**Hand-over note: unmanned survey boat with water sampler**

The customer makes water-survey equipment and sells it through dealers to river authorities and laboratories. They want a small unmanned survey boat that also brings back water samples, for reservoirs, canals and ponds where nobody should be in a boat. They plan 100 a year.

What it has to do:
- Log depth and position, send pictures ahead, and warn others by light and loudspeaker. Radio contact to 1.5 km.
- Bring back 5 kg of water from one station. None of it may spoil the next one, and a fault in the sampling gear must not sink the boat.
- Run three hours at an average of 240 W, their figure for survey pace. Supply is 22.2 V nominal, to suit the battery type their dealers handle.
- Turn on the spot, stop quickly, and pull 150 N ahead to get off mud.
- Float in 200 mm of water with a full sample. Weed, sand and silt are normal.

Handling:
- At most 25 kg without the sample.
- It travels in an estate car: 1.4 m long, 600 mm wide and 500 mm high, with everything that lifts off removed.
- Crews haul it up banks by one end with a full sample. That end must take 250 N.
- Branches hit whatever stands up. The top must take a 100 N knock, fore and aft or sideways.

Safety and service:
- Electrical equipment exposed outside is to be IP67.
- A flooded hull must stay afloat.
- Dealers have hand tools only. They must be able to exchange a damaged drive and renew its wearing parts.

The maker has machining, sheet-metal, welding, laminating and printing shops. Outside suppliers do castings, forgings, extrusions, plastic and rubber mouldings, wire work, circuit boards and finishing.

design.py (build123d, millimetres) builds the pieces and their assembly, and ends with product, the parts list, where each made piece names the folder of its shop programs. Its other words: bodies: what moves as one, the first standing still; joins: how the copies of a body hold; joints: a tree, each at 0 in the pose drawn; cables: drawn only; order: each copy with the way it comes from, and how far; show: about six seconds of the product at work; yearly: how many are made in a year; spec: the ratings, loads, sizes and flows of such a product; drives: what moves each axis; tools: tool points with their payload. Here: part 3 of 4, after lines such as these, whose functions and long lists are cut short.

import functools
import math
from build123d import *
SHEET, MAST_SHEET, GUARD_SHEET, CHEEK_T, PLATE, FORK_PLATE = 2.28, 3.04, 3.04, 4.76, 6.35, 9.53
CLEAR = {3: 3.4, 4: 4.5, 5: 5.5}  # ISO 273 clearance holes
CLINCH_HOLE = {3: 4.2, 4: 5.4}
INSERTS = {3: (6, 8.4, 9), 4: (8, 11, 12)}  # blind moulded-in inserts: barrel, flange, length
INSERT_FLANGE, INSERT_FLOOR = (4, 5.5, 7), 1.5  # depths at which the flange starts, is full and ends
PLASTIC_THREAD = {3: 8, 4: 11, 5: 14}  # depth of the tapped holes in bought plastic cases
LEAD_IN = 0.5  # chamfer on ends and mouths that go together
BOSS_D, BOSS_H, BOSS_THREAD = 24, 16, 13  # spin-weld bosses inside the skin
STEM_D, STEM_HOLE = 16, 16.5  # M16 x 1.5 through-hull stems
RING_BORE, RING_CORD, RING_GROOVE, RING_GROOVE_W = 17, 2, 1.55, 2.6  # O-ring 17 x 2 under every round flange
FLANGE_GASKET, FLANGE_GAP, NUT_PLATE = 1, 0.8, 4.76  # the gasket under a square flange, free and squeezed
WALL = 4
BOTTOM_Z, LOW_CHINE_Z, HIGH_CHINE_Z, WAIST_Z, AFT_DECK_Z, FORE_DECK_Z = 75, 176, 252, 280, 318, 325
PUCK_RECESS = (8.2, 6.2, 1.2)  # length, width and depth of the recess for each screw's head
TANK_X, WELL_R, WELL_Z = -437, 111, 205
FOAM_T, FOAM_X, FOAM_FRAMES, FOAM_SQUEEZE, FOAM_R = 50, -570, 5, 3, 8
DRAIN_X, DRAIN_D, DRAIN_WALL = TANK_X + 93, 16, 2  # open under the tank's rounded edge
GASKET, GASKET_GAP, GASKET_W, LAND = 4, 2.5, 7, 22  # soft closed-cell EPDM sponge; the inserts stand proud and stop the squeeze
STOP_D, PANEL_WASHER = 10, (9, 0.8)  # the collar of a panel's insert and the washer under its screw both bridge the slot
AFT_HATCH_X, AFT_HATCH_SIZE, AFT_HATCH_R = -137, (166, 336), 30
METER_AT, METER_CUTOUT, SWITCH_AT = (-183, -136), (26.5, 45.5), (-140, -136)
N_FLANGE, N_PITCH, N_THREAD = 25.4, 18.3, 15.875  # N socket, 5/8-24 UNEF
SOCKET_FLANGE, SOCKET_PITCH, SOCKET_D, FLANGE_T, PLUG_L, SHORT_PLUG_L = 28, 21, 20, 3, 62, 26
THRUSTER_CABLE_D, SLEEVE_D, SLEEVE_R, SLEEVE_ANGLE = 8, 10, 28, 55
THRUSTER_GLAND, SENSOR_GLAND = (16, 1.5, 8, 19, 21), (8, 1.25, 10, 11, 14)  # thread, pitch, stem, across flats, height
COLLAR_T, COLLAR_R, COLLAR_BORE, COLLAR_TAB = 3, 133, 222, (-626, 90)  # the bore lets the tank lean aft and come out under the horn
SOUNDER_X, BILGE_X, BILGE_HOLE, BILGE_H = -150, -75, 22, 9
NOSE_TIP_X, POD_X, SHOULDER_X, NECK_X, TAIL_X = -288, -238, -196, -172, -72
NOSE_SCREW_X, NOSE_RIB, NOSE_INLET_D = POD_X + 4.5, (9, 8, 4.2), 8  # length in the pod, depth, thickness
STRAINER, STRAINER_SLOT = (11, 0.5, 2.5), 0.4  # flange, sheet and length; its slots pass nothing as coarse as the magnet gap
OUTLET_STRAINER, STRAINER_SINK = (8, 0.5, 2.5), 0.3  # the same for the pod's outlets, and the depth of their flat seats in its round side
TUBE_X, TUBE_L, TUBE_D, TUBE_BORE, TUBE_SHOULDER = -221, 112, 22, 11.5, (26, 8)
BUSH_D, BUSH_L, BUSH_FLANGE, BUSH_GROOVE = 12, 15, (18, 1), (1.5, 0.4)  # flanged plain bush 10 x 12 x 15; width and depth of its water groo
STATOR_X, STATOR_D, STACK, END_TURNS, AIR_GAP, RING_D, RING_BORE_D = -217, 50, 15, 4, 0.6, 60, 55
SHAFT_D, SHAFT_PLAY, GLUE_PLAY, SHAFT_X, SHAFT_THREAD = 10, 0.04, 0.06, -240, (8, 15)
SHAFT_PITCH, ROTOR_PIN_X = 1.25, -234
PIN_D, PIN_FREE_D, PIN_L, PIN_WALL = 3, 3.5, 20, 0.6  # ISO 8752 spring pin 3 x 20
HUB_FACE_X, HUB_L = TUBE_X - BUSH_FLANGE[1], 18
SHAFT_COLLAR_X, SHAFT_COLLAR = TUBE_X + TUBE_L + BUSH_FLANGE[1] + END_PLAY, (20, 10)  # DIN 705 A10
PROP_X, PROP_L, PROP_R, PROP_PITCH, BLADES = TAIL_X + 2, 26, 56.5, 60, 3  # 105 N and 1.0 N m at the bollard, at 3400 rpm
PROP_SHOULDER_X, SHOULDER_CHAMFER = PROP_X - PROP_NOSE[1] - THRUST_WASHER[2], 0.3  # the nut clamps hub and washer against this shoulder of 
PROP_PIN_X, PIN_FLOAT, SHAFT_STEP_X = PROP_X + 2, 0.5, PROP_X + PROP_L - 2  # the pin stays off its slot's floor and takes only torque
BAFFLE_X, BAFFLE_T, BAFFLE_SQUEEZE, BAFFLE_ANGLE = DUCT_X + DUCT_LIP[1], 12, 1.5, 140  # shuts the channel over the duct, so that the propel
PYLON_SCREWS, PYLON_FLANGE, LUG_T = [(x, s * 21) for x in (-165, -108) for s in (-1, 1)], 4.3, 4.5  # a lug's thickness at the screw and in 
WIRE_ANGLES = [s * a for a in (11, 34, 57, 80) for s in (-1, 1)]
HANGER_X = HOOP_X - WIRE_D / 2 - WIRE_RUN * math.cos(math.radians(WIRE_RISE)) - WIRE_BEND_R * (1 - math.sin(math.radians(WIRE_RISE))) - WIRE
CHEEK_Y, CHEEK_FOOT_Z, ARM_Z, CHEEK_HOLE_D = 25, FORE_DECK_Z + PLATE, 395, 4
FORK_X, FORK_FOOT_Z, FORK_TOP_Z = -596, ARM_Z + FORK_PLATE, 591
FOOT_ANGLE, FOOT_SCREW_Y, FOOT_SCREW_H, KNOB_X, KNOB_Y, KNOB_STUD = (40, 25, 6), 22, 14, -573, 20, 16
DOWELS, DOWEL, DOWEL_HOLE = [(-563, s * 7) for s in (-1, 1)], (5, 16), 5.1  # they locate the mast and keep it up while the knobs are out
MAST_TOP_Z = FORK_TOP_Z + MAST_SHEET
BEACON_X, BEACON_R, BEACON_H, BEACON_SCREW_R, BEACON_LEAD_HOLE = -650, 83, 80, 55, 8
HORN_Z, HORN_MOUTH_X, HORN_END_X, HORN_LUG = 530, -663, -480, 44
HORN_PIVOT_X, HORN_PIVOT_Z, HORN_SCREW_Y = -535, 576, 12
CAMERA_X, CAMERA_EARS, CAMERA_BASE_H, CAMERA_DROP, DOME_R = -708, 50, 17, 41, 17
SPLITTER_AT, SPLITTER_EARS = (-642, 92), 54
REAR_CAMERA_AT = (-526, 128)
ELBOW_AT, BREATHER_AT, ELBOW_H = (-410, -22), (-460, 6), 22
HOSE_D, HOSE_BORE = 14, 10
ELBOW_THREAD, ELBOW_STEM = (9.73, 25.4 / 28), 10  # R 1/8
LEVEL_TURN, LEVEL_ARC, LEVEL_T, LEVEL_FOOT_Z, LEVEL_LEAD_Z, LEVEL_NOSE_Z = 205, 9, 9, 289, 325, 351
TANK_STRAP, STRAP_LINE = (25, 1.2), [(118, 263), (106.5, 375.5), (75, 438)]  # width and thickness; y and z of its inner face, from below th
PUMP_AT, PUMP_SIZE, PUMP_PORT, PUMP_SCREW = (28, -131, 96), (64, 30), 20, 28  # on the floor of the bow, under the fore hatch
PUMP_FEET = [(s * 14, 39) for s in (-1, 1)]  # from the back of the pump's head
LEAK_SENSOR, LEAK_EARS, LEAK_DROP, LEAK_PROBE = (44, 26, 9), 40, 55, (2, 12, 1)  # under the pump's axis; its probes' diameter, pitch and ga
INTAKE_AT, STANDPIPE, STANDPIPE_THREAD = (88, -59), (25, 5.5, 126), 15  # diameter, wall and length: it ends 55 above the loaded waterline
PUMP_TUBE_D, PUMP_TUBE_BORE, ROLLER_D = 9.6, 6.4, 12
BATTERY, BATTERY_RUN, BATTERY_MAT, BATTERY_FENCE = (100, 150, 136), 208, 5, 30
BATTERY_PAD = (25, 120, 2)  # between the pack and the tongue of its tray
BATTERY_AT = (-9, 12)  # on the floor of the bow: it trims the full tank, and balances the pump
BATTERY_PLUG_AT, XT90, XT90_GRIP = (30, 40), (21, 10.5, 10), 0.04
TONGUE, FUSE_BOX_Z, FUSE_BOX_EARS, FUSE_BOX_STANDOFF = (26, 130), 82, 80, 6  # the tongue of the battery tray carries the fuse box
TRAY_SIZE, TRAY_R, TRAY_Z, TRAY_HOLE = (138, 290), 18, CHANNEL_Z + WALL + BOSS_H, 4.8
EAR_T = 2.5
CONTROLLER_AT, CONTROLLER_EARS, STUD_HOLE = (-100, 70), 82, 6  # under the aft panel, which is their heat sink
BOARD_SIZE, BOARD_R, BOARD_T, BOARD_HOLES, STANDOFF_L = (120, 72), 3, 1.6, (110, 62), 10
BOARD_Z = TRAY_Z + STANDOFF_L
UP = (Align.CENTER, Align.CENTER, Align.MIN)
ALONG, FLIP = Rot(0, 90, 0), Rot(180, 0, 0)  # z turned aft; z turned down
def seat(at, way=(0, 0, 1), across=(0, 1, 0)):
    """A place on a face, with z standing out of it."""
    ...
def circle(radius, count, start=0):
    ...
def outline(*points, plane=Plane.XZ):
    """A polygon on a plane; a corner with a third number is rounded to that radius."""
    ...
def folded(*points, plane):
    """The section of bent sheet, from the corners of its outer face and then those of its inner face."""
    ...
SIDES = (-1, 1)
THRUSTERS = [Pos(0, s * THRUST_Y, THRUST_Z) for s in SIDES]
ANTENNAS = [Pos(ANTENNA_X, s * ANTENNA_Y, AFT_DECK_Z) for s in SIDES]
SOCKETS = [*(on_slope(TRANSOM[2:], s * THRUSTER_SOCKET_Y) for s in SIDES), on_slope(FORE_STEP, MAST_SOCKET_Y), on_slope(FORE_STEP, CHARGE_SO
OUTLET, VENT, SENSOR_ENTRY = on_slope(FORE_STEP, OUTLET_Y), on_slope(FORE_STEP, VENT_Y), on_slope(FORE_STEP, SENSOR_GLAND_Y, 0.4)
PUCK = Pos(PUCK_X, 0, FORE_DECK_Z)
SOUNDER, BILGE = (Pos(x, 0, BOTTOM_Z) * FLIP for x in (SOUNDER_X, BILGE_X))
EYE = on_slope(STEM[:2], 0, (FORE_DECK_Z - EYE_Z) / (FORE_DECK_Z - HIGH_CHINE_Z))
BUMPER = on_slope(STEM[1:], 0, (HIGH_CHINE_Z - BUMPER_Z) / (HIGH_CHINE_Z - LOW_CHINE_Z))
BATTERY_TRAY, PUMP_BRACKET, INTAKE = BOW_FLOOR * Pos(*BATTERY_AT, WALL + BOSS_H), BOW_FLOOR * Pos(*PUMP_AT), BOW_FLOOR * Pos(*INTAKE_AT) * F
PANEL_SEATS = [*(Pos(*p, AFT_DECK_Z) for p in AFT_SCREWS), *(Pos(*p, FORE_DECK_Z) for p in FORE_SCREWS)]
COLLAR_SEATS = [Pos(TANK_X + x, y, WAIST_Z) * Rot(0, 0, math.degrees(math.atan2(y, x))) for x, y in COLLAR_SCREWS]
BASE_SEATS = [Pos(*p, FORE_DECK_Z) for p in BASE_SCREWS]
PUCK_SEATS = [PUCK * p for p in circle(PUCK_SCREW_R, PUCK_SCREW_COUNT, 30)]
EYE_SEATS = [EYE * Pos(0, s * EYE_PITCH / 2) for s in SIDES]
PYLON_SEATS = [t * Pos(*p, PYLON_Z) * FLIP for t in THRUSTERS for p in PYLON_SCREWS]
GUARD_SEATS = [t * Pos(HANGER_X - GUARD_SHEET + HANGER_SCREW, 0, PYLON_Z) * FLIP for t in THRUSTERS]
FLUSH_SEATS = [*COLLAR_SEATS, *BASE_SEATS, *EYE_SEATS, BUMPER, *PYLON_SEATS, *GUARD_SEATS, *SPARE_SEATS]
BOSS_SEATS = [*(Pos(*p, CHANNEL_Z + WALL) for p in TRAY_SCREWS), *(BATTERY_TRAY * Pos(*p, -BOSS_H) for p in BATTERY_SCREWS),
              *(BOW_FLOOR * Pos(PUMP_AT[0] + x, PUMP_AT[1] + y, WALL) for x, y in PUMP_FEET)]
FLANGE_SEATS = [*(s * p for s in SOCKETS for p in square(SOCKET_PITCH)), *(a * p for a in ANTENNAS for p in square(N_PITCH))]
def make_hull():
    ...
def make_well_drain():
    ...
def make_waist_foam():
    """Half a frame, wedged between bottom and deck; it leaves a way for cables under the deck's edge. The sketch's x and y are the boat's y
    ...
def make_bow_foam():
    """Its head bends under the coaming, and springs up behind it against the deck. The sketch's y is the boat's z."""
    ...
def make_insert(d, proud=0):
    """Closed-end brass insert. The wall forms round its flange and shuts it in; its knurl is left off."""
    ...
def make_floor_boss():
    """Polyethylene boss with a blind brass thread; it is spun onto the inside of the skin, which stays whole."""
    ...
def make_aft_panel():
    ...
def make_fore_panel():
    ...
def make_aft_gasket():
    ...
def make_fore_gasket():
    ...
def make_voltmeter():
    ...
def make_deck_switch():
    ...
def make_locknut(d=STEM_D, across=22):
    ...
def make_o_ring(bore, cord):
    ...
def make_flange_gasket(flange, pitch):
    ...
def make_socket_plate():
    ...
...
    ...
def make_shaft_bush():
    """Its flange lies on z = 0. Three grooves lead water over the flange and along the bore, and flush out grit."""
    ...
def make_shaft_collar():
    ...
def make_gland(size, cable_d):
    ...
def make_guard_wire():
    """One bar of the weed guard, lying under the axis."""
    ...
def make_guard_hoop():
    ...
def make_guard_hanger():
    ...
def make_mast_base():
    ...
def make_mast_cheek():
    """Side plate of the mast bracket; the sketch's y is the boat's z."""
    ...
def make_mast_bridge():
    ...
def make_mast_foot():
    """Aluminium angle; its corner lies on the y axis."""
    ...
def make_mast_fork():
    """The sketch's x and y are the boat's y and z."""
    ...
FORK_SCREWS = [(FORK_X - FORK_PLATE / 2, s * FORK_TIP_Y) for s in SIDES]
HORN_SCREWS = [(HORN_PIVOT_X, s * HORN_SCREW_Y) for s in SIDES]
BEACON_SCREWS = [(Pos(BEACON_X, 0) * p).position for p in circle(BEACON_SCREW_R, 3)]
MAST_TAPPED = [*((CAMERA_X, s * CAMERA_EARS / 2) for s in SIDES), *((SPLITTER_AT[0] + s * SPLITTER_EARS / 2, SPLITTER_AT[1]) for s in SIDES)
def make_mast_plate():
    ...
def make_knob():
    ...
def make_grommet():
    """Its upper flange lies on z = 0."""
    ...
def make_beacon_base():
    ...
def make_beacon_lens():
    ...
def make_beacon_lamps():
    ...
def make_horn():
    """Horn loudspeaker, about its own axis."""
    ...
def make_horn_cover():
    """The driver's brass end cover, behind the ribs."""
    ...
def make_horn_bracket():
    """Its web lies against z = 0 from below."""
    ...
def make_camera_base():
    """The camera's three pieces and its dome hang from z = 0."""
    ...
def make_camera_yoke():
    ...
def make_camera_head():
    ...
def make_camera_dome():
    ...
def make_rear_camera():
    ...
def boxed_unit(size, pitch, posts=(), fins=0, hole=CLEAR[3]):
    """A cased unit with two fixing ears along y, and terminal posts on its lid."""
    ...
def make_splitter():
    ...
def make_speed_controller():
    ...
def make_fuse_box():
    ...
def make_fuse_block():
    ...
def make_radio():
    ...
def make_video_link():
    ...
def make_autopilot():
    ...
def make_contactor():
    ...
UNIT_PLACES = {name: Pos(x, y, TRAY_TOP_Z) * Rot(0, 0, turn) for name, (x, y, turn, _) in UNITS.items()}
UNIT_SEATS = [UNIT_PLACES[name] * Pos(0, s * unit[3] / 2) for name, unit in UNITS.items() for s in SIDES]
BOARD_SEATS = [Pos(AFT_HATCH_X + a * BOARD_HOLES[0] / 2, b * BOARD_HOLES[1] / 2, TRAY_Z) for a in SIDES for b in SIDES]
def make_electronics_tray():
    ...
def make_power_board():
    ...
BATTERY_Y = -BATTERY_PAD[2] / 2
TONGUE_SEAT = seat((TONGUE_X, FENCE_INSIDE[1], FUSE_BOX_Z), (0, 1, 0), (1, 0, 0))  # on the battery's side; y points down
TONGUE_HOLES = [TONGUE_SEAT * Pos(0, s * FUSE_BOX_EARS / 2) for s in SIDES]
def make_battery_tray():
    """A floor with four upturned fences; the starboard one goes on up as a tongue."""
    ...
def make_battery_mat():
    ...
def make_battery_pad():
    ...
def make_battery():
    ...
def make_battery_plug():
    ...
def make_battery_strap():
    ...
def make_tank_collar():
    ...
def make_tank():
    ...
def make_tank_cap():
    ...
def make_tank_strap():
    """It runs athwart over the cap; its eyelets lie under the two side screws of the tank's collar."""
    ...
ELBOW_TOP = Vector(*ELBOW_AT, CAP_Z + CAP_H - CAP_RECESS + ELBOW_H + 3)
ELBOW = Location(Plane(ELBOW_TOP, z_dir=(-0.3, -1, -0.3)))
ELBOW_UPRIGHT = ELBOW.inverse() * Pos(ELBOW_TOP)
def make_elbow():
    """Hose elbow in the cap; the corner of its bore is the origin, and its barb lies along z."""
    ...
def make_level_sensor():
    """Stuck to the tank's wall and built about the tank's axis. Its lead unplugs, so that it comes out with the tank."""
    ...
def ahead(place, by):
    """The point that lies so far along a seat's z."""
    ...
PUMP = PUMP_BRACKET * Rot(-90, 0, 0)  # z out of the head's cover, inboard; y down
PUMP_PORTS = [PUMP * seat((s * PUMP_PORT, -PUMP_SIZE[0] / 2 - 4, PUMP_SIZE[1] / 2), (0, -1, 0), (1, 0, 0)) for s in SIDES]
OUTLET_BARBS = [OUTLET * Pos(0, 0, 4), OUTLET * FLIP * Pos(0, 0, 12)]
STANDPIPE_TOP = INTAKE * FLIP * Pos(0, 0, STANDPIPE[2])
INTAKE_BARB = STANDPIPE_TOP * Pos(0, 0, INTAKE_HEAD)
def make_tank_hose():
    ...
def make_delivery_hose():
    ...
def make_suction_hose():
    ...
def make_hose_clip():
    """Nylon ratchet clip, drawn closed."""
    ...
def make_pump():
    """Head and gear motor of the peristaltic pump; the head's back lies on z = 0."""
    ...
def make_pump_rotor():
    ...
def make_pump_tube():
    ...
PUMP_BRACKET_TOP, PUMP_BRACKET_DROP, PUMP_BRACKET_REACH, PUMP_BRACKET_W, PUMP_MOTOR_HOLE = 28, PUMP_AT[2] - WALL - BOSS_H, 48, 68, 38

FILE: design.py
LEAK_SEAT = seat((0, -SHEET, -LEAK_DROP), (0, -1, 0), (0, 0, -1))  # on the bracket's outboard face; x points down
LEAK_HOLES = [LEAK_SEAT * Pos(0, s * LEAK_EARS / 2) for s in SIDES]


def make_leak_sensor():
    """Water on the floor under the pump bridges its two probes."""
    d, pitch, gap = LEAK_PROBE
    with BuildPart() as sensor:
        add(boxed_unit(LEAK_SENSOR, LEAK_EARS))
        with BuildSketch(Plane.YZ.offset(LEAK_SENSOR[0] / 2)):
            with Locations(*((s * pitch / 2, LEAK_SENSOR[2] / 2) for s in SIDES)):
                Circle(d / 2)
        extrude(amount=PUMP_AT[2] - WALL - gap - LEAK_DROP - LEAK_SENSOR[0] / 2)
    return sensor.part


def make_pump_bracket():
    """An angle that stands on two bosses; the pump's axis is y, and the head lies against y = 0."""
    top, foot = PUMP_BRACKET_TOP, -PUMP_BRACKET_DROP
    with BuildPart() as bracket:
        extrude(folded((-SHEET, top), (-SHEET, foot), (PUMP_BRACKET_REACH, foot), (PUMP_BRACKET_REACH, foot + SHEET), (0, foot + SHEET), (0, top), plane=Plane.YZ), PUMP_BRACKET_W / 2, both=True)
        with Locations(*PUMP_FEET):
            Hole(TRAY_HOLE / 2)
        with Locations(Rot(90, 0, 0)):
            Hole(PUMP_MOTOR_HOLE / 2)
            with GridLocations(2 * PUMP_SCREW, 1, 2, 1):
                Hole(CLEAR[4] / 2)
        with Locations(*LEAK_HOLES):
            Hole(CLINCH_HOLE[3] / 2, 2 * SHEET)
    return bracket.part


# ---- standard fasteners
def make_screw(d, length):
    """ISO 7380 button head; the head bears on z = 0."""
    r, high = 0.95 * d, 0.55 * d
    with BuildPart() as screw:
        revolve(outline((0, -length), (0.38 * d, -length), (d / 2, 0.12 * d - length), (d / 2, 0), (r, 0), (r, 0.25 * high), (0.62 * r, high, 0.3 * d), (0, high)))
        with BuildSketch(Plane.XY.offset(high)):
            RegularPolygon(0.31 * d, 6, major_radius=False)
        extrude(amount=-0.6 * high, mode=Mode.SUBTRACT)
    return screw.part


def make_cap_screw(d, length):
    """ISO 4762 socket cap; the head bears on z = 0."""
    r = {3: 2.75, 4: 3.5}[d]
    with BuildPart() as screw:
        revolve(outline((0, -length), (0.38 * d, -length), (d / 2, 0.12 * d - length), (d / 2, 0), (r, 0), (r, 0.9 * d), (0.9 * r, d), (0, d)))
        with BuildSketch(Plane.XY.offset(d)):
            RegularPolygon(0.39 * d, 6, major_radius=False)
        extrude(amount=-0.55 * d, mode=Mode.SUBTRACT)
    return screw.part


def make_panel_screw():
    """ISO 4762 M4 x 12 with a captive washer, which bears on z = 0."""
    washer_d, washer_t = PANEL_WASHER
    with BuildPart() as screw:
        with Locations((0, 0, washer_t)):
            add(make_cap_screw(4, 12))
        Cylinder(washer_d / 2, washer_t, align=UP)
    return screw.part


def make_mount_screw():
    """ISO 7380-2 M4 x 12: its flange covers the wide holes."""
    flange_d, flange_t = 9.4, 0.8
    with BuildPart() as screw:
        add(make_screw(4, 12))
        Cylinder(flange_d / 2, flange_t, align=UP)
    return screw.part


def make_weld_stud():
    """ISO 13918 PT M4 x 10; its flange lies on the sheet at z = 0."""
    with BuildPart() as stud:
        revolve(outline((0, 0), (2.75, 0), (2.75, 1), (1.8, 1), (1.8, 2), (2, 2), (2, 9.6), (1.6, 10), (0, 10)))
    return stud.part


def make_flange_nut():
    with BuildPart() as nut:
        with BuildSketch():
            RegularPolygon(3.5, 6, major_radius=False)
        extrude(amount=4.6)
        Cylinder(5, 0.8, align=UP)
        Hole(2)
    return nut.part


def make_dowel():
    with BuildPart() as dowel:
        Cylinder(DOWEL[0] / 2, DOWEL[1], align=UP)
        chamfer(dowel.edges().filter_by(GeomType.CIRCLE), LEAD_IN)
    return dowel.part


def make_pod_screw():
    """Countersunk tapping screw; the top of its head lies on z = 0."""
    (d, length), head_r = POD_SCREW, POD_SCREW_SINK / 2
    with BuildPart() as screw:
        revolve(outline((0, -length), (0.1 * d, -length), (d / 2, 0.8 * d - length), (d / 2, d / 2 - head_r), (head_r - 0.2, -0.2), (head_r - 0.2, 0), (0, 0)))
        with BuildSketch():
            Rectangle(0.9 * d, 0.2 * d)
            Rectangle(0.2 * d, 0.9 * d)
        extrude(amount=-0.7, mode=Mode.SUBTRACT)
    return screw.part


def make_set_screw():
    with BuildPart() as screw:
        revolve(outline((0, 0), (2.5, 0), (2.5, -4.4), (1.9, -5), (0, -5)))
        with BuildSketch():
            RegularPolygon(1.25, 6, major_radius=False)
        extrude(amount=-2, mode=Mode.SUBTRACT)
    return screw.part


def make_pin():
    with BuildPart() as pin:
        Cylinder(PIN_D / 2, PIN_L, align=UP)
        chamfer(pin.edges().filter_by(GeomType.CIRCLE), PIN_WALL / 2)
        Hole(PIN_D / 2 - PIN_WALL)
        Box(0.36, PIN_D, PIN_L, align=(Align.CENTER, Align.MAX, Align.MIN), mode=Mode.SUBTRACT)
    return pin.part


def make_clinch_nut(d):
    r, high = {3: (3.15, 1.5), 4: (3.95, 2)}[d]
    with BuildPart() as nut:
        revolve(outline((d / 2, -0.9), (CLINCH_HOLE[d] / 2, -0.9), (CLINCH_HOLE[d] / 2, 0), (r, 0), (r, high), (d / 2, high)))
    return nut.part


def make_standoff(length):
    with BuildPart() as standoff:
        Cylinder(CLINCH_HOLE[3] / 2, length, align=UP)
        Hole(1.5)
    return standoff.part


# ---- places of the fittings and fasteners
def raised(seats, by):
    return [p * Pos(0, 0, by) for p in seats]


def on_thrusters(*places):
    return [t * p for t in THRUSTERS for p in places]


def at_station(x):
    """A turned piece on each thruster's axis, with its origin at x."""
    return on_thrusters(Pos(x, 0, 0) * ALONG)


AFT_PANEL_Z, FORE_PANEL_Z = AFT_DECK_Z + GASKET_GAP, FORE_DECK_Z + GASKET_GAP
METER, SWITCH = Pos(*METER_AT, AFT_PANEL_Z + SHEET), Pos(*SWITCH_AT, AFT_PANEL_Z + SHEET)
TANK, BEACON, HORN, CAMERA = Pos(TANK_X, 0, 0), Pos(BEACON_X, 0, MAST_TOP_Z), Pos(0, 0, HORN_Z), Pos(CAMERA_X, 0, FORK_TOP_Z)
SPLITTER_PLACE = Pos(*SPLITTER_AT, FORK_TOP_Z) * Rot(0, 0, 90) * FLIP
LEVEL_SENSOR = TANK * Rot(0, 0, LEVEL_TURN - LEVEL_ARC / 2)
LEAK_PLACE, LEAK_SEATS = PUMP_BRACKET * LEAK_SEAT, [PUMP_BRACKET * p for p in LEAK_HOLES]
BATTERY_PLACE = BATTERY_TRAY * Pos(0, BATTERY_Y, SHEET + BATTERY_MAT)
BATTERY_PLUG = BATTERY_PLACE * Pos(*BATTERY_PLUG_AT, BATTERY[2])
FUSE_BOX_PLACE = TONGUE_SEAT * Pos(0, 0, FUSE_BOX_STANDOFF)
FUSE_BOX_SEATS = [BATTERY_TRAY * p for p in TONGUE_HOLES]
CONTROLLERS = [Pos(CONTROLLER_AT[0], s * CONTROLLER_AT[1], AFT_PANEL_Z) * Rot(0, 0, 90 - s * 90) * FLIP for s in SIDES]
STUD_SEATS = [c * Pos(0, s * CONTROLLER_EARS / 2) for c in CONTROLLERS for s in SIDES]
ON_SOCKETS, ON_ANTENNAS = raised(SOCKETS, FLANGE_GAP), raised(ANTENNAS, FLANGE_GAP)
DUST_CAPS = [ON_SOCKETS[0] * Pos(25, 0, 22), ON_SOCKETS[1] * Pos(25, -9, 22), ON_SOCKETS[2] * Pos(27, -2, 6)]
DRAIN_PLUG = BILGE * Pos(0, 0, BILGE_H)
RING_SEATS = [PUCK, OUTLET, VENT, SOUNDER, DRAIN_PLUG, STANDPIPE_TOP, SWITCH]
PLACES = {
    "Waist foam": [seat((FOAM_X + (k + (s < 0)) * FOAM_T, 0, 0), (s, 0, 0), (0, s, 0)) for s in SIDES for k in reversed(range(FOAM_FRAMES))],
    "Bow foam": [Pos(0, y, 0) * Rot(90, 0, 0) for y in (0, FOAM_T)],
    "Hull insert": FLUSH_SEATS,
    "Panel insert": PANEL_SEATS,
    "Puck insert": PUCK_SEATS,
    "Floor boss": BOSS_SEATS,
    "O-ring": raised(RING_SEATS, RING_GROOVE / 2),
    "Locknut": [*(p * FLIP * Pos(0, 0, WALL) for p in (OUTLET, VENT, SOUNDER)), SWITCH * FLIP * Pos(0, 0, SHEET), PUCK * FLIP * Pos(0, 0, WALL)],
    "Socket gasket": SOCKETS,
    "Antenna gasket": ANTENNAS,
    "Socket plate": raised(SOCKETS, -WALL - NUT_PLATE),
    "Antenna plate": [a * Rot(0, 0, turn) for a, turn in zip(raised(ANTENNAS, -WALL - NUT_PLATE), (0, -90))],
    "Panel screw": raised(PANEL_SEATS, GASKET_GAP + SHEET),
    "Flange screw": raised(FLANGE_SEATS, FLANGE_GAP + FLANGE_T),
    "Puck screw": raised(PUCK_SEATS, FLANGE_T - PUCK_RECESS[2]),
    "Fitting screw": [*raised(COLLAR_SEATS[:2], COLLAR_T + TANK_STRAP[1]), *raised(COLLAR_SEATS[2:], COLLAR_T), *raised(EYE_SEATS, FLANGE_T), *(Pos(*p, MAST_TOP_Z) for p in FORK_SCREWS)],
    "Mount screw": [*raised(BASE_SEATS, PLATE), *raised(PYLON_SEATS, PYLON_FLANGE)],
    "Hose clip": raised([OUTLET_BARBS[1], *PUMP_PORTS, INTAKE_BARB], 1),
    "Tray screw": raised(BOSS_SEATS, BOSS_H + SHEET),
    "Fuse box standoff": FUSE_BOX_SEATS,
    "Fuse box screw": raised(FUSE_BOX_SEATS, FUSE_BOX_STANDOFF + EAR_T),
    "Weld stud": STUD_SEATS,
    "Stud nut": raised(STUD_SEATS, EAR_T),
    "Dowel": [Pos(*p, ARM_Z) for p in DOWELS],
    "Head screw": [Pos(*p, MAST_TOP_Z) for p in HORN_SCREWS],
    "Beacon screw": [Pos(p.X, p.Y, FORK_TOP_Z) * FLIP for p in BEACON_SCREWS],
    "Pump screw": [PUMP * Pos(s * PUMP_SCREW, 0, -SHEET) * FLIP for s in SIDES],
    "Unit screw": [*raised(UNIT_SEATS, EAR_T), *raised(BOARD_SEATS, STANDOFF_L + BOARD_T)],
    "Camera screw": [Pos(*p, FORK_TOP_Z - EAR_T) * FLIP for p in MAST_TAPPED],
    "Rear camera screw": [Pos(*REAR_CAMERA_AT, MAST_TOP_Z)],
    "Foot screw": [seat((FORK_X + FOOT_ANGLE[2], s * FOOT_SCREW_Y, FORK_FOOT_Z + FOOT_SCREW_H), (1, 0, 0)) for s in SIDES],
    "Horn bolt": [seat((HORN_PIVOT_X, s * (HORN_LUG / 2 + SHEET), HORN_PIVOT_Z), (0, s, 0), (1, 0, 0)) for s in SIDES],
    "Knob": [Pos(KNOB_X, s * KNOB_Y, FORK_FOOT_Z + FOOT_ANGLE[2]) for s in SIDES],
    "Tray nut": [p * FLIP * Pos(0, 0, SHEET) for p in UNIT_SEATS],
    "Bracket nut": [Pos(*p, FORK_TOP_Z - SHEET) * FLIP for p in HORN_SCREWS],
    "Leak sensor nut": [p * FLIP * Pos(0, 0, SHEET) for p in LEAK_SEATS],
    "Leak sensor screw": raised(LEAK_SEATS, EAR_T),
    "Shaft bush": on_thrusters(Pos(TUBE_X, 0, 0) * ALONG * FLIP, Pos(TUBE_X + TUBE_L, 0, 0) * ALONG),
    "Inlet strainer": on_thrusters(Pos(NOSE_TIP_X, 0, 0) * ALONG * FLIP),
    "Outlet strainer": on_thrusters(*raised([*WATER_HOLES, *POD_DRAINS], -STRAINER_SINK)),
    "Pod screw": on_thrusters(*NOSE_SEATS),
    "Arm insert": on_thrusters(*ARM_SEATS),
    "Duct screw": on_thrusters(*DUCT_SEATS),
    "Guard screw": raised(GUARD_SEATS, GUARD_SHEET),
    "Drive pin": on_thrusters(*(Pos(x, 0, -PIN_L / 2) for x in (ROTOR_PIN_X, PROP_PIN_X))),
    "Set screw": on_thrusters(Pos(SHAFT_COLLAR_X + SHAFT_COLLAR[1] / 2, 0, 0) * FLIP * Pos(0, 0, (SHAFT_D - SHAFT_PLAY) / 2 + 5)),
    "Guard wire": on_thrusters(*(Rot(a, 0, 0) for a in WIRE_ANGLES)),
}
SCREWS = {  # A4, with a nylon locking patch
    "ISO7380 M3x6": ["Camera screw"], "ISO7380 M3x8": ["Unit screw", "Fuse box screw", "Puck screw", "Leak sensor screw"], "ISO7380 M3x10": ["Rear camera screw"], "ISO7380 M4x8": ["Head screw"],
    "ISO7380 M4x10": ["Fitting screw", "Guard screw"], "ISO7380 M4x12": ["Tray screw", "Beacon screw", "Pump screw"],
    "ISO7380 M5x14": ["Foot screw", "Horn bolt"], "ISO4762 M3x8": ["Duct screw"],
}


def placed(name, piece):
    return [p * piece for p in PLACES[name]]


if __name__ == "__main__":
    m3x8, m4x8, m4x10, m4x12, m5x14 = make_screw(3, 8), make_screw(4, 8), make_screw(4, 10), make_screw(4, 12), make_screw(5, 14)
    antenna_tube, socket = make_antenna_tube(), make_socket()
    assembly = Compound(children=[
        Location() * make_hull(),  # Hull-1
        Pos(DRAIN_X, 0, BOTTOM_Z) * make_well_drain(),  # Well drain-1
        *placed("Waist foam", make_waist_foam()),  # Waist foam
        *placed("Bow foam", make_bow_foam()),  # Bow foam
        *placed("Hull insert", make_insert(4)),  # Hull insert

        *placed("Panel insert", make_insert(4, GASKET_GAP)),  # Panel insert
        *placed("Puck insert", make_insert(3)),  # Puck insert
        *placed("Floor boss", make_floor_boss()),  # Floor boss
        *placed("O-ring", make_o_ring(RING_BORE, RING_CORD)),  # O-ring
        *placed("Locknut", make_locknut()),  # Locknut
        SOUNDER * make_sounder(),  # Echo sounder-1
        INTAKE * FLIP * make_standpipe(),  # Standpipe-1
        INTAKE * make_intake(),  # Water intake-1
        STANDPIPE_TOP * make_intake_barb(),  # Intake barb-1
        OUTLET * make_outlet(),  # Hose outlet-1
        BILGE * make_drain_fitting(),  # Drain fitting-1
        DRAIN_PLUG * make_screw_plug(5),  # Drain plug-1
        SENSOR_ENTRY * make_gland(SENSOR_GLAND, 3),  # Sensor gland-1
        SENSOR_ENTRY * FLIP * Pos(0, 0, WALL) * make_locknut(SENSOR_GLAND[0], SENSOR_GLAND[3]),  # Gland nut-1
        VENT * make_screw_plug(9),  # Breather vent-1
        EYE * make_bow_eye(),  # Bow eye-1
        BUMPER * make_bumper(),  # Bow bumper-1
        PUCK * make_puck_base(),  # GNSS antenna base-1
        PUCK * make_puck_radome(),  # GNSS radome-1
        *placed("Socket gasket", make_flange_gasket(SOCKET_FLANGE, SOCKET_PITCH)),  # Socket gasket
        *placed("Socket plate", make_socket_plate()),  # Socket plate
        *[p * socket for p in ON_SOCKETS[:2]],  # Socket
        ON_SOCKETS[2] * socket,  # Mast socket-1
        ON_SOCKETS[3] * socket,  # Charging socket-1
        *[p * make_plug() for p in ON_SOCKETS[:2]],  # Plug
        *[p * make_cable_sleeve() for p in ON_SOCKETS[:2]],  # Cable sleeve
        ON_SOCKETS[2] * make_mast_plug(),  # Mast plug-1
        ON_SOCKETS[3] * make_charging_cap(),  # Charging cap-1
        *[p * make_dust_cap() for p in DUST_CAPS],  # Dust cap
        *placed("Antenna gasket", make_flange_gasket(N_FLANGE, N_PITCH)),  # Antenna gasket
        *placed("Antenna plate", make_antenna_plate()),  # Antenna plate
        *[p * make_antenna_socket() for p in ON_ANTENNAS],  # Antenna socket
        *[p * make_antenna_base() for p in ON_ANTENNAS],  # Antenna base
        ON_ANTENNAS[0] * antenna_tube,  # Telemetry antenna-1
        ON_ANTENNAS[1] * antenna_tube,  # Video antenna-1
        *[p * make_antenna_cap() for p in ON_ANTENNAS],  # Antenna cap
        Pos(0, 0, AFT_DECK_Z - (GASKET - GASKET_GAP) / 2) * make_aft_gasket(),  # Aft gasket-1
        Pos(0, 0, FORE_DECK_Z - (GASKET - GASKET_GAP) / 2) * make_fore_gasket(),  # Fore gasket-1
        Pos(0, 0, AFT_PANEL_Z) * make_aft_panel(),  # Aft panel-1
        Pos(0, 0, FORE_PANEL_Z) * make_fore_panel(),  # Fore panel-1
        METER * make_voltmeter(),  # Voltmeter-1
        SWITCH * make_deck_switch(),  # Deck switch-1
        *[p * make_pod() for p in THRUSTERS],  # Thruster pod
        *[p * make_nose_cone() for p in THRUSTERS],  # Nose cone
        *placed("Inlet strainer", make_inlet_strainer()),  # Inlet strainer
        *placed("Outlet strainer", make_outlet_strainer()),  # Outlet strainer
        *[p * make_duct() for p in THRUSTERS],  # Duct
        *[p * make_bearing_tube() for p in at_station(TUBE_X)],  # Bearing tube
        *placed("Shaft bush", make_shaft_bush()),  # Shaft bush
        *[p * make_stator() for p in at_station(STATOR_X)],  # Motor stator
        *[p * make_magnet_ring() for p in at_station(MAGNET_RING_X)],  # Motor rotor
        *[p * make_rotor_hub() for p in at_station(HUB_FACE_X - HUB_L)],  # Rotor hub
        *[p * make_shaft() for p in at_station(SHAFT_X)],  # Propeller shaft
        *placed("Drive pin", make_pin()),  # Drive pin
        *[p * make_shaft_collar() for p in at_station(SHAFT_COLLAR_X)],  # Shaft collar
        *placed("Set screw", make_set_screw()),  # Set screw
        *[p * make_thrust_washer() for p in at_station(PROP_SHOULDER_X)],  # Thrust washer
        THRUSTERS[0] * make_port_propeller(),  # Port propeller-1
        THRUSTERS[1] * make_starboard_propeller(),  # Starboard propeller-1
        *[p * make_spinner() for p in at_station(PROP_X + PROP_L)],  # Spinner
        *[p * make_gland(THRUSTER_GLAND, THRUSTER_CABLE_D) for p in on_thrusters(GLAND)],  # Cable gland
        *[p * make_tunnel_baffle() for p in on_thrusters(seat((BAFFLE_X, 0, 0), (1, 0, 0)))],  # Tunnel baffle
        *placed("Arm insert", make_arm_insert()),  # Arm insert
        *placed("Duct screw", make_cap_screw(3, 8)),  # Duct screw
        *placed("Guard wire", make_guard_wire()),  # Guard wire
        *[p * make_guard_hoop() for p in THRUSTERS],  # Guard hoop
        *[p * make_guard_hanger() for p in on_thrusters(seat((HANGER_X - GUARD_SHEET, 0, 0), (1, 0, 0)))],  # Guard hanger
        *placed("Pod screw", make_pod_screw()),  # Pod screw
        *placed("Guard screw", m4x10),  # Guard screw
        Pos(0, 0, FORE_DECK_Z) * make_mast_base(),  # Mast base-1
        *[Pos(0, y, 0) * Rot(90, 0, 0) * make_mast_cheek() for y in (-CHEEK_Y, CHEEK_Y + CHEEK_T)],  # Mast cheek
        Pos(0, 0, ARM_Z) * make_mast_bridge(),  # Mast bridge-1
        *placed("Dowel", make_dowel()),  # Dowel
        Pos(FORK_X, 0, FORK_FOOT_Z) * make_mast_foot(),  # Mast foot-1
        seat((FORK_X - FORK_PLATE, 0, 0), (1, 0, 0)) * make_mast_fork(),  # Mast fork-1
        Pos(0, 0, FORK_TOP_Z) * make_mast_plate(),  # Mast plate-1
        *placed("Knob", make_knob()),  # Knob
        BEACON * make_grommet(),  # Grommet-1
        BEACON * make_beacon_base(),  # Beacon base-1
        BEACON * make_beacon_lamps(),  # Beacon lamps-1
        BEACON * make_beacon_lens(),  # Beacon lens-1
        Pos(HORN_PIVOT_X, 0, FORK_TOP_Z) * make_horn_bracket(),  # Horn bracket-1
        HORN * make_horn(),  # Horn speaker-1
        HORN * make_horn_cover(),  # Horn cover-1
        CAMERA * make_camera_base(),  # Camera base-1
        CAMERA * make_camera_yoke(),  # Camera yoke-1
        CAMERA * make_camera_head(),  # Camera head-1
        CAMERA * make_camera_dome(),  # Camera window-1
        Pos(*REAR_CAMERA_AT, FORK_TOP_Z) * make_rear_camera(),  # Rear camera-1
        SPLITTER_PLACE * make_splitter(),  # Mast junction box-1
        Pos(TANK_X, 0, WAIST_Z) * make_tank_collar(),  # Tank collar-1
        TANK * make_tank(),  # Sample tank-1
        TANK * make_tank_cap(),  # Tank cap-1
        TANK * make_tank_strap(),  # Tank strap-1
        ELBOW * make_elbow(),  # Hose elbow-1
        LEVEL_SENSOR * make_level_sensor(),  # Level sensor-1
        Location() * make_tank_hose(),  # Tank hose-1
        Location() * make_delivery_hose(),  # Delivery hose-1
        Location() * make_suction_hose(),  # Suction hose-1
        *placed("Hose clip", make_hose_clip()),  # Hose clip
        PUMP_BRACKET * make_pump_bracket(),  # Pump bracket-1
        PUMP * make_pump(),  # Pump-1
        PUMP * make_pump_rotor(),  # Pump rotor-1
        PUMP * make_pump_tube(),  # Pump tube-1
        LEAK_PLACE * make_leak_sensor(),  # Leak sensor-1
        *placed("Leak sensor nut", make_clinch_nut(3)),  # Leak sensor nut
        *placed("Leak sensor screw", m3x8),  # Leak sensor screw
        BATTERY_TRAY * make_battery_tray(),  # Battery tray-1
        BATTERY_TRAY * Pos(0, 0, SHEET) * make_battery_mat(),  # Battery mat-1
        BATTERY_TRAY * TONGUE_SEAT * Pos(0, FUSE_BOX_Z - TONGUE[1]) * make_battery_pad(),  # Battery pad-1
        BATTERY_PLACE * make_battery(),  # Battery-1
        BATTERY_PLUG * make_battery_plug(),  # Battery plug-1
        BATTERY_TRAY * make_battery_strap(),  # Battery strap-1
        BATTERY_TRAY * FUSE_BOX_PLACE * make_fuse_box(),  # Battery fuse box-1
        *placed("Fuse box standoff", make_standoff(FUSE_BOX_STANDOFF)),  # Fuse box standoff
        *placed("Fuse box screw", m3x8),  # Fuse box screw
        Pos(0, 0, TRAY_Z) * make_electronics_tray(),  # Electronics tray-1
        Pos(AFT_HATCH_X, 0, BOARD_Z) * make_power_board(),  # Power board-1
        *[p * make_standoff(STANDOFF_L) for p in BOARD_SEATS],  # Standoff
        *[p * make_speed_controller() for p in CONTROLLERS],  # Speed controller
        *placed("Weld stud", make_weld_stud()),  # Weld stud
        *placed("Stud nut", make_flange_nut()),  # Stud nut
        UNIT_PLACES["contactor"] * make_contactor(),  # Contactor-1
        UNIT_PLACES["fuse block"] * make_fuse_block(),  # Fuse block-1
        UNIT_PLACES["radio"] * make_radio(),  # Radio-1
        UNIT_PLACES["video link"] * make_video_link(),  # Video link-1
        UNIT_PLACES["autopilot"] * make_autopilot(),  # Autopilot-1
        *placed("Tray nut", make_clinch_nut(3)),  # Tray nut
        *placed("Bracket nut", make_clinch_nut(4)),  # Bracket nut
        *placed("Panel screw", make_panel_screw()),  # Panel screw
        *placed("Tray screw", m4x12),  # Tray screw
        *placed("Head screw", m4x8),  # Head screw
        *placed("Beacon screw", m4x12),  # Beacon screw
        *placed("Pump screw", m4x12),  # Pump screw
        *placed("Fitting screw", m4x10),  # Fitting screw
        *placed("Mount screw", make_mount_screw()),  # Mount screw
        *placed("Puck screw", m3x8),  # Puck screw
        *placed("Flange screw", make_screw(3, 12)),  # Flange screw
        *placed("Unit screw", m3x8),  # Unit screw
        *placed("Camera screw", make_screw(3, 6)),  # Camera screw
        *placed("Foot screw", m5x14),  # Foot screw
        *placed("Horn bolt", m5x14),  # Horn bolt
        *placed("Rear camera screw", make_screw(3, 10)),  # Rear camera screw
    ])


# ---- the product
def made(folder, material, finish, **more):
    return {"folder": folder, "material": material, "finish": finish, **more}


def bought(name, material, finish, grams, *threads, **more):
    return {"bought": name, "material": material, "finish": finish, "grams": grams, **({"threads": list(threads)} if threads else {}), **more}


def stainless(name):
    return {"bought": name, "material": "stainless steel 316", "finish": "stainless steel"}


def thread(male, d, pitch, place, start, end):
    return {"male": male, "d": d, "pitch": pitch, "from": list(ahead(place, start)), "to": list(ahead(place, end))}


def copies(name, *numbers):
    return [f"{name}-{n}" for n in numbers or range(1, len(PLACES[name]) + 1)]


def way_out(place, length=1):
    return [round(c * length, 3) for c in ahead(place, 1) - place.position]


def put(names, way, travel):
    return {"put": [names] if isinstance(names, str) else names, "from": list(way), "travel": travel}


def put_by(name, *moves):
    return {"put": [name], "path": [list(move) for move in moves]}


def fit(name, numbers, travel=30):
    """The steps that bring copies in along their own axes."""
    ways = {}
    for n in numbers:
        ways.setdefault(tuple(way_out(PLACES[name][n - 1])), []).append(f"{name}-{n}")
    return [put(names, way, travel) for way, names in ways.items()]


def group(name, *steps):
    return {"group": name, "steps": list(steps)}


def first(*names):
    return {"put": list(names)}


HERE = Location()
ABOVE, BELOW, ASTERN, AHEAD, PORT = (0, 0, 1), (0, 0, -1), (1, 0, 0), (-1, 0, 0), (0, -1, 0)
SIDE_NAMES = ("port", "starboard")
ALUMINIUM, SHEET_ALUMINIUM, STEEL, BRASS = "aluminium 6061-T6", "aluminium 5052-H32", "stainless steel 316", "brass C360"
NICKEL, BLACK, WHITE, HOSE = "chrome", "#1c1c1e plastic", "#f2f2f0 plastic", "#ece6e6 plastic"
STEM_THREAD, N_PITCH_24 = (STEM_D, 1.5), 25.4 / 24
MOTOR = "flooded sensorless brushless outrunner motor 5015, 24 V 400 W, windings potted to IP68, N42SH magnets"
PUMP_NAME = "peristaltic pump with gear motor 24 V 18 W, 300 rpm, with suppression capacitors"
CAMERA_NAME = "pan and tilt dome camera 12 V 3 W, servos with magnetic encoders, slip ring, IP67"
BEACON_NAME, HORN_NAME = "LED warning beacon 24 V 10 W, IP67", "horn loudspeaker with siren and amplifier 24 V 20 W, IP67"
PUCK_NAME, TANK_NAME = "GNSS antenna with receiver and compass 5 V 0.5 W, IP67", "wide-mouth HDPE drum 7 L with vented screw cap"
ANTENNA_NAME = "glass-fibre rod antenna 20 x 380 with N plug, IP67"
PLUG_NAME = "circular cable plug M20 x 1 with cable clamp and sleeve, three poles, 40 A, IP67"
SOCKET_THREAD, PLUG_THREAD = thread(True, SOCKET_D, 1, HERE, FLANGE_T + 2, 14), thread(False, SOCKET_D, 1, HERE, 7, 14)

pieces = {
    "Hull": made("hull", "HDPE", "#f4511a plastic"),
    "Well drain": made("well_drain", "HDPE", BLACK),
    "Standpipe": made("standpipe", "HDPE", BLACK, threads=[thread(False, *STEM_THREAD, HERE, a, b) for a, b in ((0, STANDPIPE_THREAD), (STANDPIPE[2], STANDPIPE[2] - STANDPIPE_THREAD))]),
    "Waist foam": made("waist_foam", "foam", "#e4e4dc plastic"),
    "Bow foam": made("bow_foam", "foam", "#e4e4dc plastic"),
    "Aft panel": made("aft_panel", SHEET_ALUMINIUM, "aluminium"),
    "Fore panel": made("fore_panel", SHEET_ALUMINIUM, "aluminium"),
    "Aft gasket": made("aft_gasket", "foam", "black rubber"),  # both gaskets are EPDM sponge
    "Fore gasket": made("fore_gasket", "foam", "black rubber"),
    "Socket plate": made("socket_plate", SHEET_ALUMINIUM, "aluminium"),
    "Antenna plate": made("antenna_plate", SHEET_ALUMINIUM, "aluminium"),
    "Tunnel baffle": made("tunnel_baffle", "foam", "black rubber"),  # EPDM sponge
    "Thruster pod": made("thruster_pod", "PBT-GF30", BLACK, threads=[thread(False, *THRUSTER_GLAND[:2], GLAND, 0, -GLAND_DEPTH)]),
    "Nose cone": made("nose_cone", "PBT-GF30", BLACK),
    "Duct": made("duct", "PBT-GF30", "#2a2a2d plastic"),
    "Port propeller": made("port_propeller", "PA12", BLACK),
    "Starboard propeller": made("starboard_propeller", "PA12", BLACK),
    "Bearing tube": made("bearing_tube", ALUMINIUM, "black anodised aluminium"),
    "Rotor hub": made("rotor_hub", STEEL, "stainless steel"),
    "Propeller shaft": made("propeller_shaft", STEEL, "stainless steel", threads=[thread(True, SHAFT_THREAD[0], SHAFT_PITCH, HERE, SHAFT_L, SHAFT_L - SHAFT_THREAD[1] + SHAFT_RELIEF[1])]),
    "Spinner": made("spinner", ALUMINIUM, "black anodised aluminium", threads=[thread(False, SHAFT_THREAD[0], SHAFT_PITCH, HERE, 0, SPINNER_THREAD)]),
    "Guard wire": made("guard_wire", STEEL, "stainless steel"),
    "Guard hoop": made("guard_hoop", STEEL, "stainless steel"),
    "Guard hanger": made("guard_hanger", STEEL, "stainless steel"),
    "Mast base": made("mast_base", SHEET_ALUMINIUM, "aluminium"),
    "Mast cheek": made("mast_cheek", SHEET_ALUMINIUM, "aluminium"),
    "Mast bridge": made("mast_bridge", SHEET_ALUMINIUM, "aluminium"),
    "Mast foot": made("mast_foot", "aluminium 6063-T6", "aluminium"),
    "Mast fork": made("mast_fork", ALUMINIUM, "aluminium"),
    "Mast plate": made("mast_plate", SHEET_ALUMINIUM, "aluminium"),
    "Horn bracket": made("horn_bracket", SHEET_ALUMINIUM, "black paint"),
    "Tank collar": made("tank_collar", "acrylic", "#7fc4b0 plastic"),
    "Pump bracket": made("pump_bracket", SHEET_ALUMINIUM, "aluminium"),
    "Battery tray": made("battery_tray", SHEET_ALUMINIUM, "aluminium"),
    "Battery mat": made("battery_mat", "rubber EPDM", "black rubber"),
    "Electronics tray": made("electronics_tray", SHEET_ALUMINIUM, "aluminium"),
    "Power board": made("power_board", "FR4", "green plastic"),

    **{name: bought(f"moulded-in brass insert M{d} x {INSERTS[d][2] + proud:g}, blind, knurled and flanged" + (f", with a collar {STOP_D} x {proud}" if proud else ""), BRASS, "brass", grams,
                    thread(False, d, pitch, HERE, proud, INSERT_FLOOR - INSERTS[d][2]))
       for name, d, pitch, proud, grams in (("Hull insert", 4, 0.7, 0, 5), ("Panel insert", 4, 0.7, GASKET_GAP, 6.4), ("Puck insert", 3, 0.5, 0, 2.3))},
    "Floor boss": bought(f"spin-weld boss {BOSS_D} x {BOSS_H} with a blind M4 brass thread", "HDPE", BLACK, 10, thread(False, 4, 0.7, HERE, BOSS_H, BOSS_H - BOSS_THREAD)),
    "O-ring": {"bought": f"ORING {RING_BORE}x{RING_CORD}", "material": "rubber EPDM"},
    "Socket gasket": bought("flat gasket 1 mm for a four-hole flange 28 x 28", "rubber EPDM", "black rubber", 0.7),
    "Antenna gasket": bought("flat gasket 1 mm for a four-hole N flange", "rubber EPDM", "black rubber", 0.5),
    "Flange screw": bought("sealing screw M3 x 12, button head with a captive O-ring, A4, locking patch", STEEL, "stainless steel", 0.8, thread(True, 3, 0.5, HERE, 0, -12)),
    "Mount screw": bought("flanged button head screw M4 x 12, ISO 7380-2, A4, locking patch", STEEL, "stainless steel", 1.8, thread(True, 4, 0.7, HERE, 0, -12)),
    "Panel screw": bought("socket cap screw M4 x 12 with a captive washer {} x {}, A4, locking patch".format(*PANEL_WASHER), STEEL, "stainless steel", 2.2,
                          thread(True, 4, 0.7, HERE, 0, PANEL_WASHER[1] - 12)),
    "Locknut": bought("nylon locknut M16 x 1.5", "PA6", BLACK, 1.3, thread(False, *STEM_THREAD, HERE, 0, 5)),
    "Echo sounder": bought("through-hull echo sounder 200 kHz, 12 V 5 W, IP68", "PVC", BLACK, 160, thread(True, *STEM_THREAD, HERE, 0, -24)),
    "Water intake": bought("screw-in suction strainer M16 x 1.5", "acetal (POM)", BLACK, 8, thread(True, *STEM_THREAD, HERE, 0, -12)),
    "Intake barb": bought("screw-in hose barb M16 x 1.5, 10 mm", "acetal (POM)", WHITE, 6, thread(True, *STEM_THREAD, HERE, 0, -12)),
    "Hose outlet": bought("bulkhead hose barb M16 x 1.5, 10 mm", "acetal (POM)", WHITE, 7, thread(True, *STEM_THREAD, HERE, 0, -12)),
    "Drain fitting": bought("spin-weld fitting with a female thread M16 x 1.5", "HDPE", BLACK, 6, thread(False, *STEM_THREAD, HERE, BILGE_H, -WALL)),
    "Drain plug": bought("screw plug M16 x 1.5 with O-ring groove", "acetal (POM)", BLACK, 6, thread(True, *STEM_THREAD, HERE, 0, -12)),
    "Sensor gland": bought("white nylon gland M8 x 1.25 for 2 to 3.5 mm cable, with sealing lip, IP68", "PA6", WHITE, 1.5, thread(True, *SENSOR_GLAND[:2], HERE, 0, -SENSOR_GLAND[2])),
    "Gland nut": bought("nylon locknut M8 x 1.25", "PA6", WHITE, 0.3, thread(False, *SENSOR_GLAND[:2], HERE, 0, 5)),
    "Breather vent": bought("membrane breather vent M16 x 1.5, IP68", "PA6", BLACK, 6, thread(True, *STEM_THREAD, HERE, 0, -12)),
    "Bow eye": bought("nylon pad eye, two holes at 28 mm", "PA6-GF30", BLACK, 3),
    "Bow bumper": bought("conical rubber buffer 26 x 61 with M4 stud", "rubber EPDM", "black rubber", 26, thread(True, 4, 0.7, HERE, 0, -7)),
    "GNSS antenna base": bought(PUCK_NAME, ALUMINIUM, "aluminium", 110, thread(True, *STEM_THREAD, HERE, 0, -12)),
    "GNSS radome": bought(PUCK_NAME, "ASA", WHITE, 50),
    "Socket": bought("circular panel socket M20 x 1, four-hole flange, three poles, 40 A, IP67", "zinc", NICKEL, 30, SOCKET_THREAD),
    "Mast socket": bought("circular panel socket M20 x 1, four-hole flange, twelve poles, 5 A, IP67", "zinc", NICKEL, 30, SOCKET_THREAD),
    "Charging socket": bought("circular panel socket M20 x 1, four-hole flange, two shrouded female poles, 25 A, IP67", "zinc", NICKEL, 30, SOCKET_THREAD),
    "Plug": bought(PLUG_NAME, "zinc", NICKEL, 55, PLUG_THREAD),
    "Cable sleeve": bought(PLUG_NAME, "rubber CR", "black rubber", 1.5),
    "Mast plug": bought("short circular cable plug M20 x 1, twelve poles, 5 A, IP67", "zinc", NICKEL, 22, PLUG_THREAD),
    "Charging cap": bought("screw cap M20 x 1 with seal, IP67", "zinc", NICKEL, 15, PLUG_THREAD),
    "Dust cap": bought("socket dust cap M20 with tether", "PA6", BLACK, 3),
    "Antenna socket": bought("N socket 50 ohm, four-hole flange, 5/8-24 UNEF, IP67", BRASS, NICKEL, 35, thread(True, N_THREAD, N_PITCH_24, HERE, 9, 19)),
    "Antenna base": bought(ANTENNA_NAME, ALUMINIUM, NICKEL, 65, thread(False, N_THREAD, N_PITCH_24, HERE, 11, 19)),
    "Telemetry antenna": bought(ANTENNA_NAME, "PBT-GF30", "#8a9099 plastic", 60),
    "Video antenna": bought(ANTENNA_NAME, "PBT-GF30", "#121214 plastic", 60),
    "Antenna cap": bought(ANTENNA_NAME, ALUMINIUM, NICKEL, 5),
    "Voltmeter": bought("snap-in panel voltmeter 7 to 60 V 0.2 W, IP67", "ASA", "#23262e plastic", 20),
    "Deck switch": bought("latching push switch M16 with silicone cap, 36 V 10 A, IP67", "PA6", "#ece9df plastic", 14, thread(True, *STEM_THREAD, HERE, 0, -13)),
    # the aft bush's flange takes the thrust ahead, the front one's astern; they also keep the shaft's steel off the tube's aluminium
    "Shaft bush": bought(f"water-lubricated flanged plain bush {SHAFT_D} x {BUSH_D} x {BUSH_L}, flange {BUSH_FLANGE[0]}, grooved, with solid lubricant", "PPS-GF40", "dark grey plastic", 1),
    "Inlet strainer": bought(f"flanged cup strainer {NOSE_INLET_D} mm, slots {STRAINER_SLOT} mm, A4", STEEL, "stainless steel", 0.5),
    "Outlet strainer": bought(f"flanged cup strainer {WATER_HOLE_D} mm, slots {STRAINER_SLOT} mm, A4", STEEL, "stainless steel", 0.3),
    "Thrust washer": bought("large washer ISO 7093 M8, 24 x 2, A4", STEEL, "stainless steel", 6.3),
    "Arm insert": {"bought": "INSERT M3x6"},
    "Dowel": stainless("ISO2338 {}x{}".format(*DOWEL)),
    "Weld stud": bought("weld stud M4 x 10, ISO 13918 PT, AlMg3", SHEET_ALUMINIUM, "aluminium", 0.3, thread(True, 4, 0.7, HERE, 2, 10)),
    "Stud nut": bought("serrated flange nut M4, A4", STEEL, "stainless steel", 1.5, thread(False, 4, 0.7, HERE, 0, 4.6)),
    "Motor stator": bought(MOTOR, "electrical steel M270-35A", "#3c5a3c plastic", 205),
    "Motor rotor": bought(MOTOR, "stainless steel 430", "stainless steel", 114),
    "Drive pin": bought(f"slotted spring pin ISO 8752 {PIN_D} x {PIN_L}, stainless", "stainless spring steel 301", "stainless steel", 0.66, flexible=True),
    "Shaft collar": bought("shaft collar DIN 705 A10, A4", STEEL, "stainless steel", 17, thread(False, 5, 0.8, Pos(0, 0, SHAFT_COLLAR[1] / 2) * ALONG, SHAFT_D / 2, SHAFT_COLLAR[0] / 2)),
    "Set screw": stainless("ISO4026 M5x5"),
    "Cable gland": bought("white nylon gland M16 x 1.5 for 4.5 to 10 mm cable, IP68", "PA6", WHITE, 6, thread(True, *THRUSTER_GLAND[:2], HERE, 0, -THRUSTER_GLAND[2])),
    "Pod screw": bought("countersunk tapping screw ISO 7050 ST2.2 x 13, A4", STEEL, "stainless steel", 0.3, thread(True, POD_SCREW[0], -0.8, HERE, -1.2, -POD_SCREW[1])),
    "Knob": bought(f"star knob 22 with stainless stud M5 x {KNOB_STUD}", "PA6-GF30", BLACK, 7, thread(True, 5, 0.8, HERE, 0, -KNOB_STUD)),
    "Grommet": bought("rubber grommet for an 8 mm hole, 8 x 5, 3 mm panel", "rubber EPDM", "black rubber", 0.4, flexible=True),
    "Beacon base": bought(BEACON_NAME, "ASA", "#2c2c2e plastic", 190, *(thread(False, 4, 0.7, p, 0, PLASTIC_THREAD[4]) for p in circle(BEACON_SCREW_R, 3))),
    "Beacon lamps": bought(BEACON_NAME, "PC", NICKEL, 110),
    "Beacon lens": bought(BEACON_NAME, "PC", "clear", 120),
    "Horn speaker": bought(HORN_NAME, "ASA", "#101012 paint", 620,
                           *(thread(False, 5, 0.8, seat((HORN_PIVOT_X, s * HORN_LUG / 2, HORN_PIVOT_Z - HORN_Z), (0, s, 0), (1, 0, 0)), 0, -PLASTIC_THREAD[5]) for s in SIDES)),
    "Horn cover": bought(HORN_NAME, "brass C260", "brass", 40),
    "Camera base": bought(CAMERA_NAME, "ASA", BLACK, 35),
    "Camera yoke": bought(CAMERA_NAME, "ASA", BLACK, 8),
    "Camera head": bought(CAMERA_NAME, "ASA", BLACK, 12),
    "Camera window": bought(CAMERA_NAME, "PC", "#8a6030 clear", 5),
    "Rear camera": bought("board camera in a case 19 x 19, 12 V 1 W, IP67", "ASA", BLACK, 12, thread(False, 3, 0.5, HERE, 0, -PLASTIC_THREAD[3])),
    "Mast junction box": bought("potted junction box with two-channel IP video encoder, serial port and audio output, 12 V 2.5 W, IP67", ALUMINIUM, "black anodised aluminium", 45),
    "Sample tank": bought(TANK_NAME, "HDPE", WHITE, 330),
    "Tank cap": bought(TANK_NAME, "HDPE", WHITE, 50, thread(False, *ELBOW_THREAD, TANK.inverse() * Pos(ELBOW_TOP), -ELBOW_H - 3, -ELBOW_H - 5 - ELBOW_STEM)),
    "Hose elbow": bought("hose elbow R 1/8 with 10 mm barb", "PP", WHITE, 4, thread(True, *ELBOW_THREAD, ELBOW_UPRIGHT, -ELBOW_H - 3, -ELBOW_H - 3 - ELBOW_STEM)),
    "Hose clip": bought("nylon ratchet hose clip 13 to 15 mm", "PA6", BLACK, 0.7, flexible=True),
    "Level sensor": bought("capacitive level strip 5 V 5 mA with plug-in lead, on acrylic foam tape for polyethylene, IP67", "ASA", WHITE, 10),
    "Leak sensor": bought("potted bilge water sensor with two stainless probes, 5 V 5 mA, IP68", "ABS", BLACK, 16),
    **{name: bought(f"silicone hose {HOSE_D} x {HOSE_BORE}, {length} long", "silicone", HOSE, grams, tube=HOSE_D)
       for name, length, grams in (("Tank hose", 385, 34), ("Delivery hose", 165, 15), ("Suction hose", 145, 13))},
    "Pump": bought(PUMP_NAME, "PA6-GF30", "#d9d9d4 plastic", 380, *(thread(False, 4, 0.7, Pos(s * PUMP_SCREW, 0, 0), 0, PLASTIC_THREAD[4]) for s in SIDES)),
    "Pump rotor": bought(PUMP_NAME, "acetal (POM)", WHITE, 30),
    "Pump tube": bought(PUMP_NAME, "silicone", HOSE, 6, tube=PUMP_TUBE_D),
    "Battery": bought("Li-ion battery 22.2 V 38 Ah 840 Wh with protection board and thermistor, XT90 socket", "PVC", "#2456a8 plastic", 3700),  # 6 x 8 cells in a PVC sleeve
    "Battery pad": bought("self-adhesive EPDM strip {} x {} x {}".format(*BATTERY_PAD), "rubber EPDM", "black rubber", 7),
    "Battery plug": bought("XT90 anti-spark plug 90 A", "PA6", "#e8c020 plastic", 12),
    "Battery strap": bought("webbing strap 25 mm with cam buckle", "fabric", "black fabric", 30, flexible=True),
    "Tank strap": bought("webbing strap 25 mm with cam buckle and an M4 eyelet at each end", "fabric", "black fabric", 30, flexible=True),
    "Speed controller": bought("potted reversing brushless speed controller 6S 40 A on a base plate, current limit set to 32 A", ALUMINIUM, "#b02820 paint", 95),
    "Contactor": bought("sealed DC contactor 100 A, coil 24 V 4 W", "PA6-GF30", BLACK, 150),
    "Battery fuse box": bought("covered fuse box with an 80 A bolt-in fuse and blade fuses of 7.5 and 15 A", "PA6-GF30", "#383838 plastic", 95),
    "Fuse block": bought("fuse block with two 40 A blade fuses and current shunt", "PA6-GF30", "#383838 plastic", 70),
    "Radio": bought("telemetry and control radio 900 MHz, 5 V 3 W, with coaxial socket for an outside antenna", ALUMINIUM, "#505860 paint", 55),
    "Video link": bought("video link 2.4 GHz with Ethernet port, 12 V 8 W, with coaxial socket for an outside antenna", ALUMINIUM, "#202428 paint", 70),
    "Autopilot": bought("autopilot: controller board with inertial unit in a case, 5 V 2.5 W", "ABS", "#e07820 plastic", 60),
    "Standoff": stainless(f"STANDOFF M3x{STANDOFF_L}"),
    "Fuse box standoff": stainless(f"STANDOFF M3x{FUSE_BOX_STANDOFF}"),
    "Tray nut": stainless("CLINCH M3"),
    "Leak sensor nut": stainless("CLINCH M3"),
    "Bracket nut": stainless("CLINCH M4"),
    **{name: stainless(size) for size, names in SCREWS.items() for name in names},
}

def thruster_steps(k):
    side, n = SIDE_NAMES[k], k + 1
    wires = range(k * len(WIRE_ANGLES) + 1, n * len(WIRE_ANGLES) + 1)
    arms = range(3 * k + 1, 3 * n + 1)
    outlets = range(4 * k + 1, 4 * n + 1)
    return [
        group(side + " bearing", first(f"Bearing tube-{n}"), *fit("Shaft bush", (2 * n - 1, 2 * n), 20)),
        group(side + " nose", first(f"Nose cone-{n}"), *fit("Inlet strainer", [n], 10)),
        group(side + " rotor", first(f"Propeller shaft-{n}"), put(f"Rotor hub-{n}", AHEAD, 25), put(f"Drive pin-{2 * n - 1}", ABOVE, 25), put(f"Motor rotor-{n}", ASTERN, 210)),
        group(side + " guard", first(f"Guard hanger-{n}"), put(copies("Guard wire", *wires), ASTERN, 20), put(f"Guard hoop-{n}", ASTERN, 20)),
        group(side + " thruster", first(f"Thruster pod-{n}"), *fit("Arm insert", arms, 10), *fit("Outlet strainer", outlets, 10), put(f"@{side} bearing", ASTERN, 160), put(f"Motor stator-{n}", AHEAD, 50),
              put_by(f"Tunnel baffle-{n}", (9, 0, 0), (0, 0, -34), (60, 0, 0)), put(f"Cable gland-{n}", ASTERN, 15),
              put(f"@{side} rotor", AHEAD, 220), put(f"Shaft collar-{n}", ASTERN, 90), *fit("Set screw", [n], 20), put(f"Thrust washer-{n}", ASTERN, 60), put(f"Drive pin-{2 * n}", BELOW, 25),
              put(f"{side.title()} propeller-1", ASTERN, 60), put(f"Spinner-{n}", ASTERN, 25), put(f"@{side} nose", AHEAD, 25), *fit("Pod screw", (2 * n - 1, 2 * n), 15),
              put(f"Duct-{n}", ASTERN, 110), put(f"@{side} guard", AHEAD, 240), *fit("Duct screw", arms, 15)),
        put(f"@{side} thruster", BELOW, 110),  # the pylon is bedded in sealant, so that no air passes the baffle along its trough
    ]


def sealed(ring, name, travel=40):
    """A fitting goes on over its O-ring."""
    names = [name] if isinstance(name, str) else name
    return [*fit("O-ring", [ring], 10), put(names, way_out(RING_SEATS[ring - 1]), travel)]


def flanged(name, gasket_name, plate, place, number, *moves):
    """A socket goes on over its gasket; its plate is held behind it through the hatch while the four screws go in."""
    return [put(gasket_name, way_out(place), 10), put(name, way_out(place), 25), put_by(plate, way_out(place, -25), *moves, OUT_OF_HATCH),
            *fit("Flange screw", range(4 * number - 3, 4 * number + 1))]


OUT_OF_HATCH, TO_HATCH, FOAM_HATCH_X = (0, 0, 260), (-BATTERY_AT[0], -BATTERY_AT[1], 0), -765
order = [
    first("Hull-1", *copies("Hull insert"), *copies("Panel insert"), *copies("Puck insert")),  # the inserts are bolted into the mould, and come out of it in the hull
    put("Well drain-1", BELOW, 140),
    *(put_by(f"Waist foam-{n}", (-640 - p.position.X, 0, 0), (0, 125 * (1 if n <= FOAM_FRAMES else -1), 0), (FOAM_HATCH_X + 640 - FOAM_T * (n > FOAM_FRAMES), 0, 15), OUT_OF_HATCH)
      for n, p in enumerate(PLACES["Waist foam"], 1)),
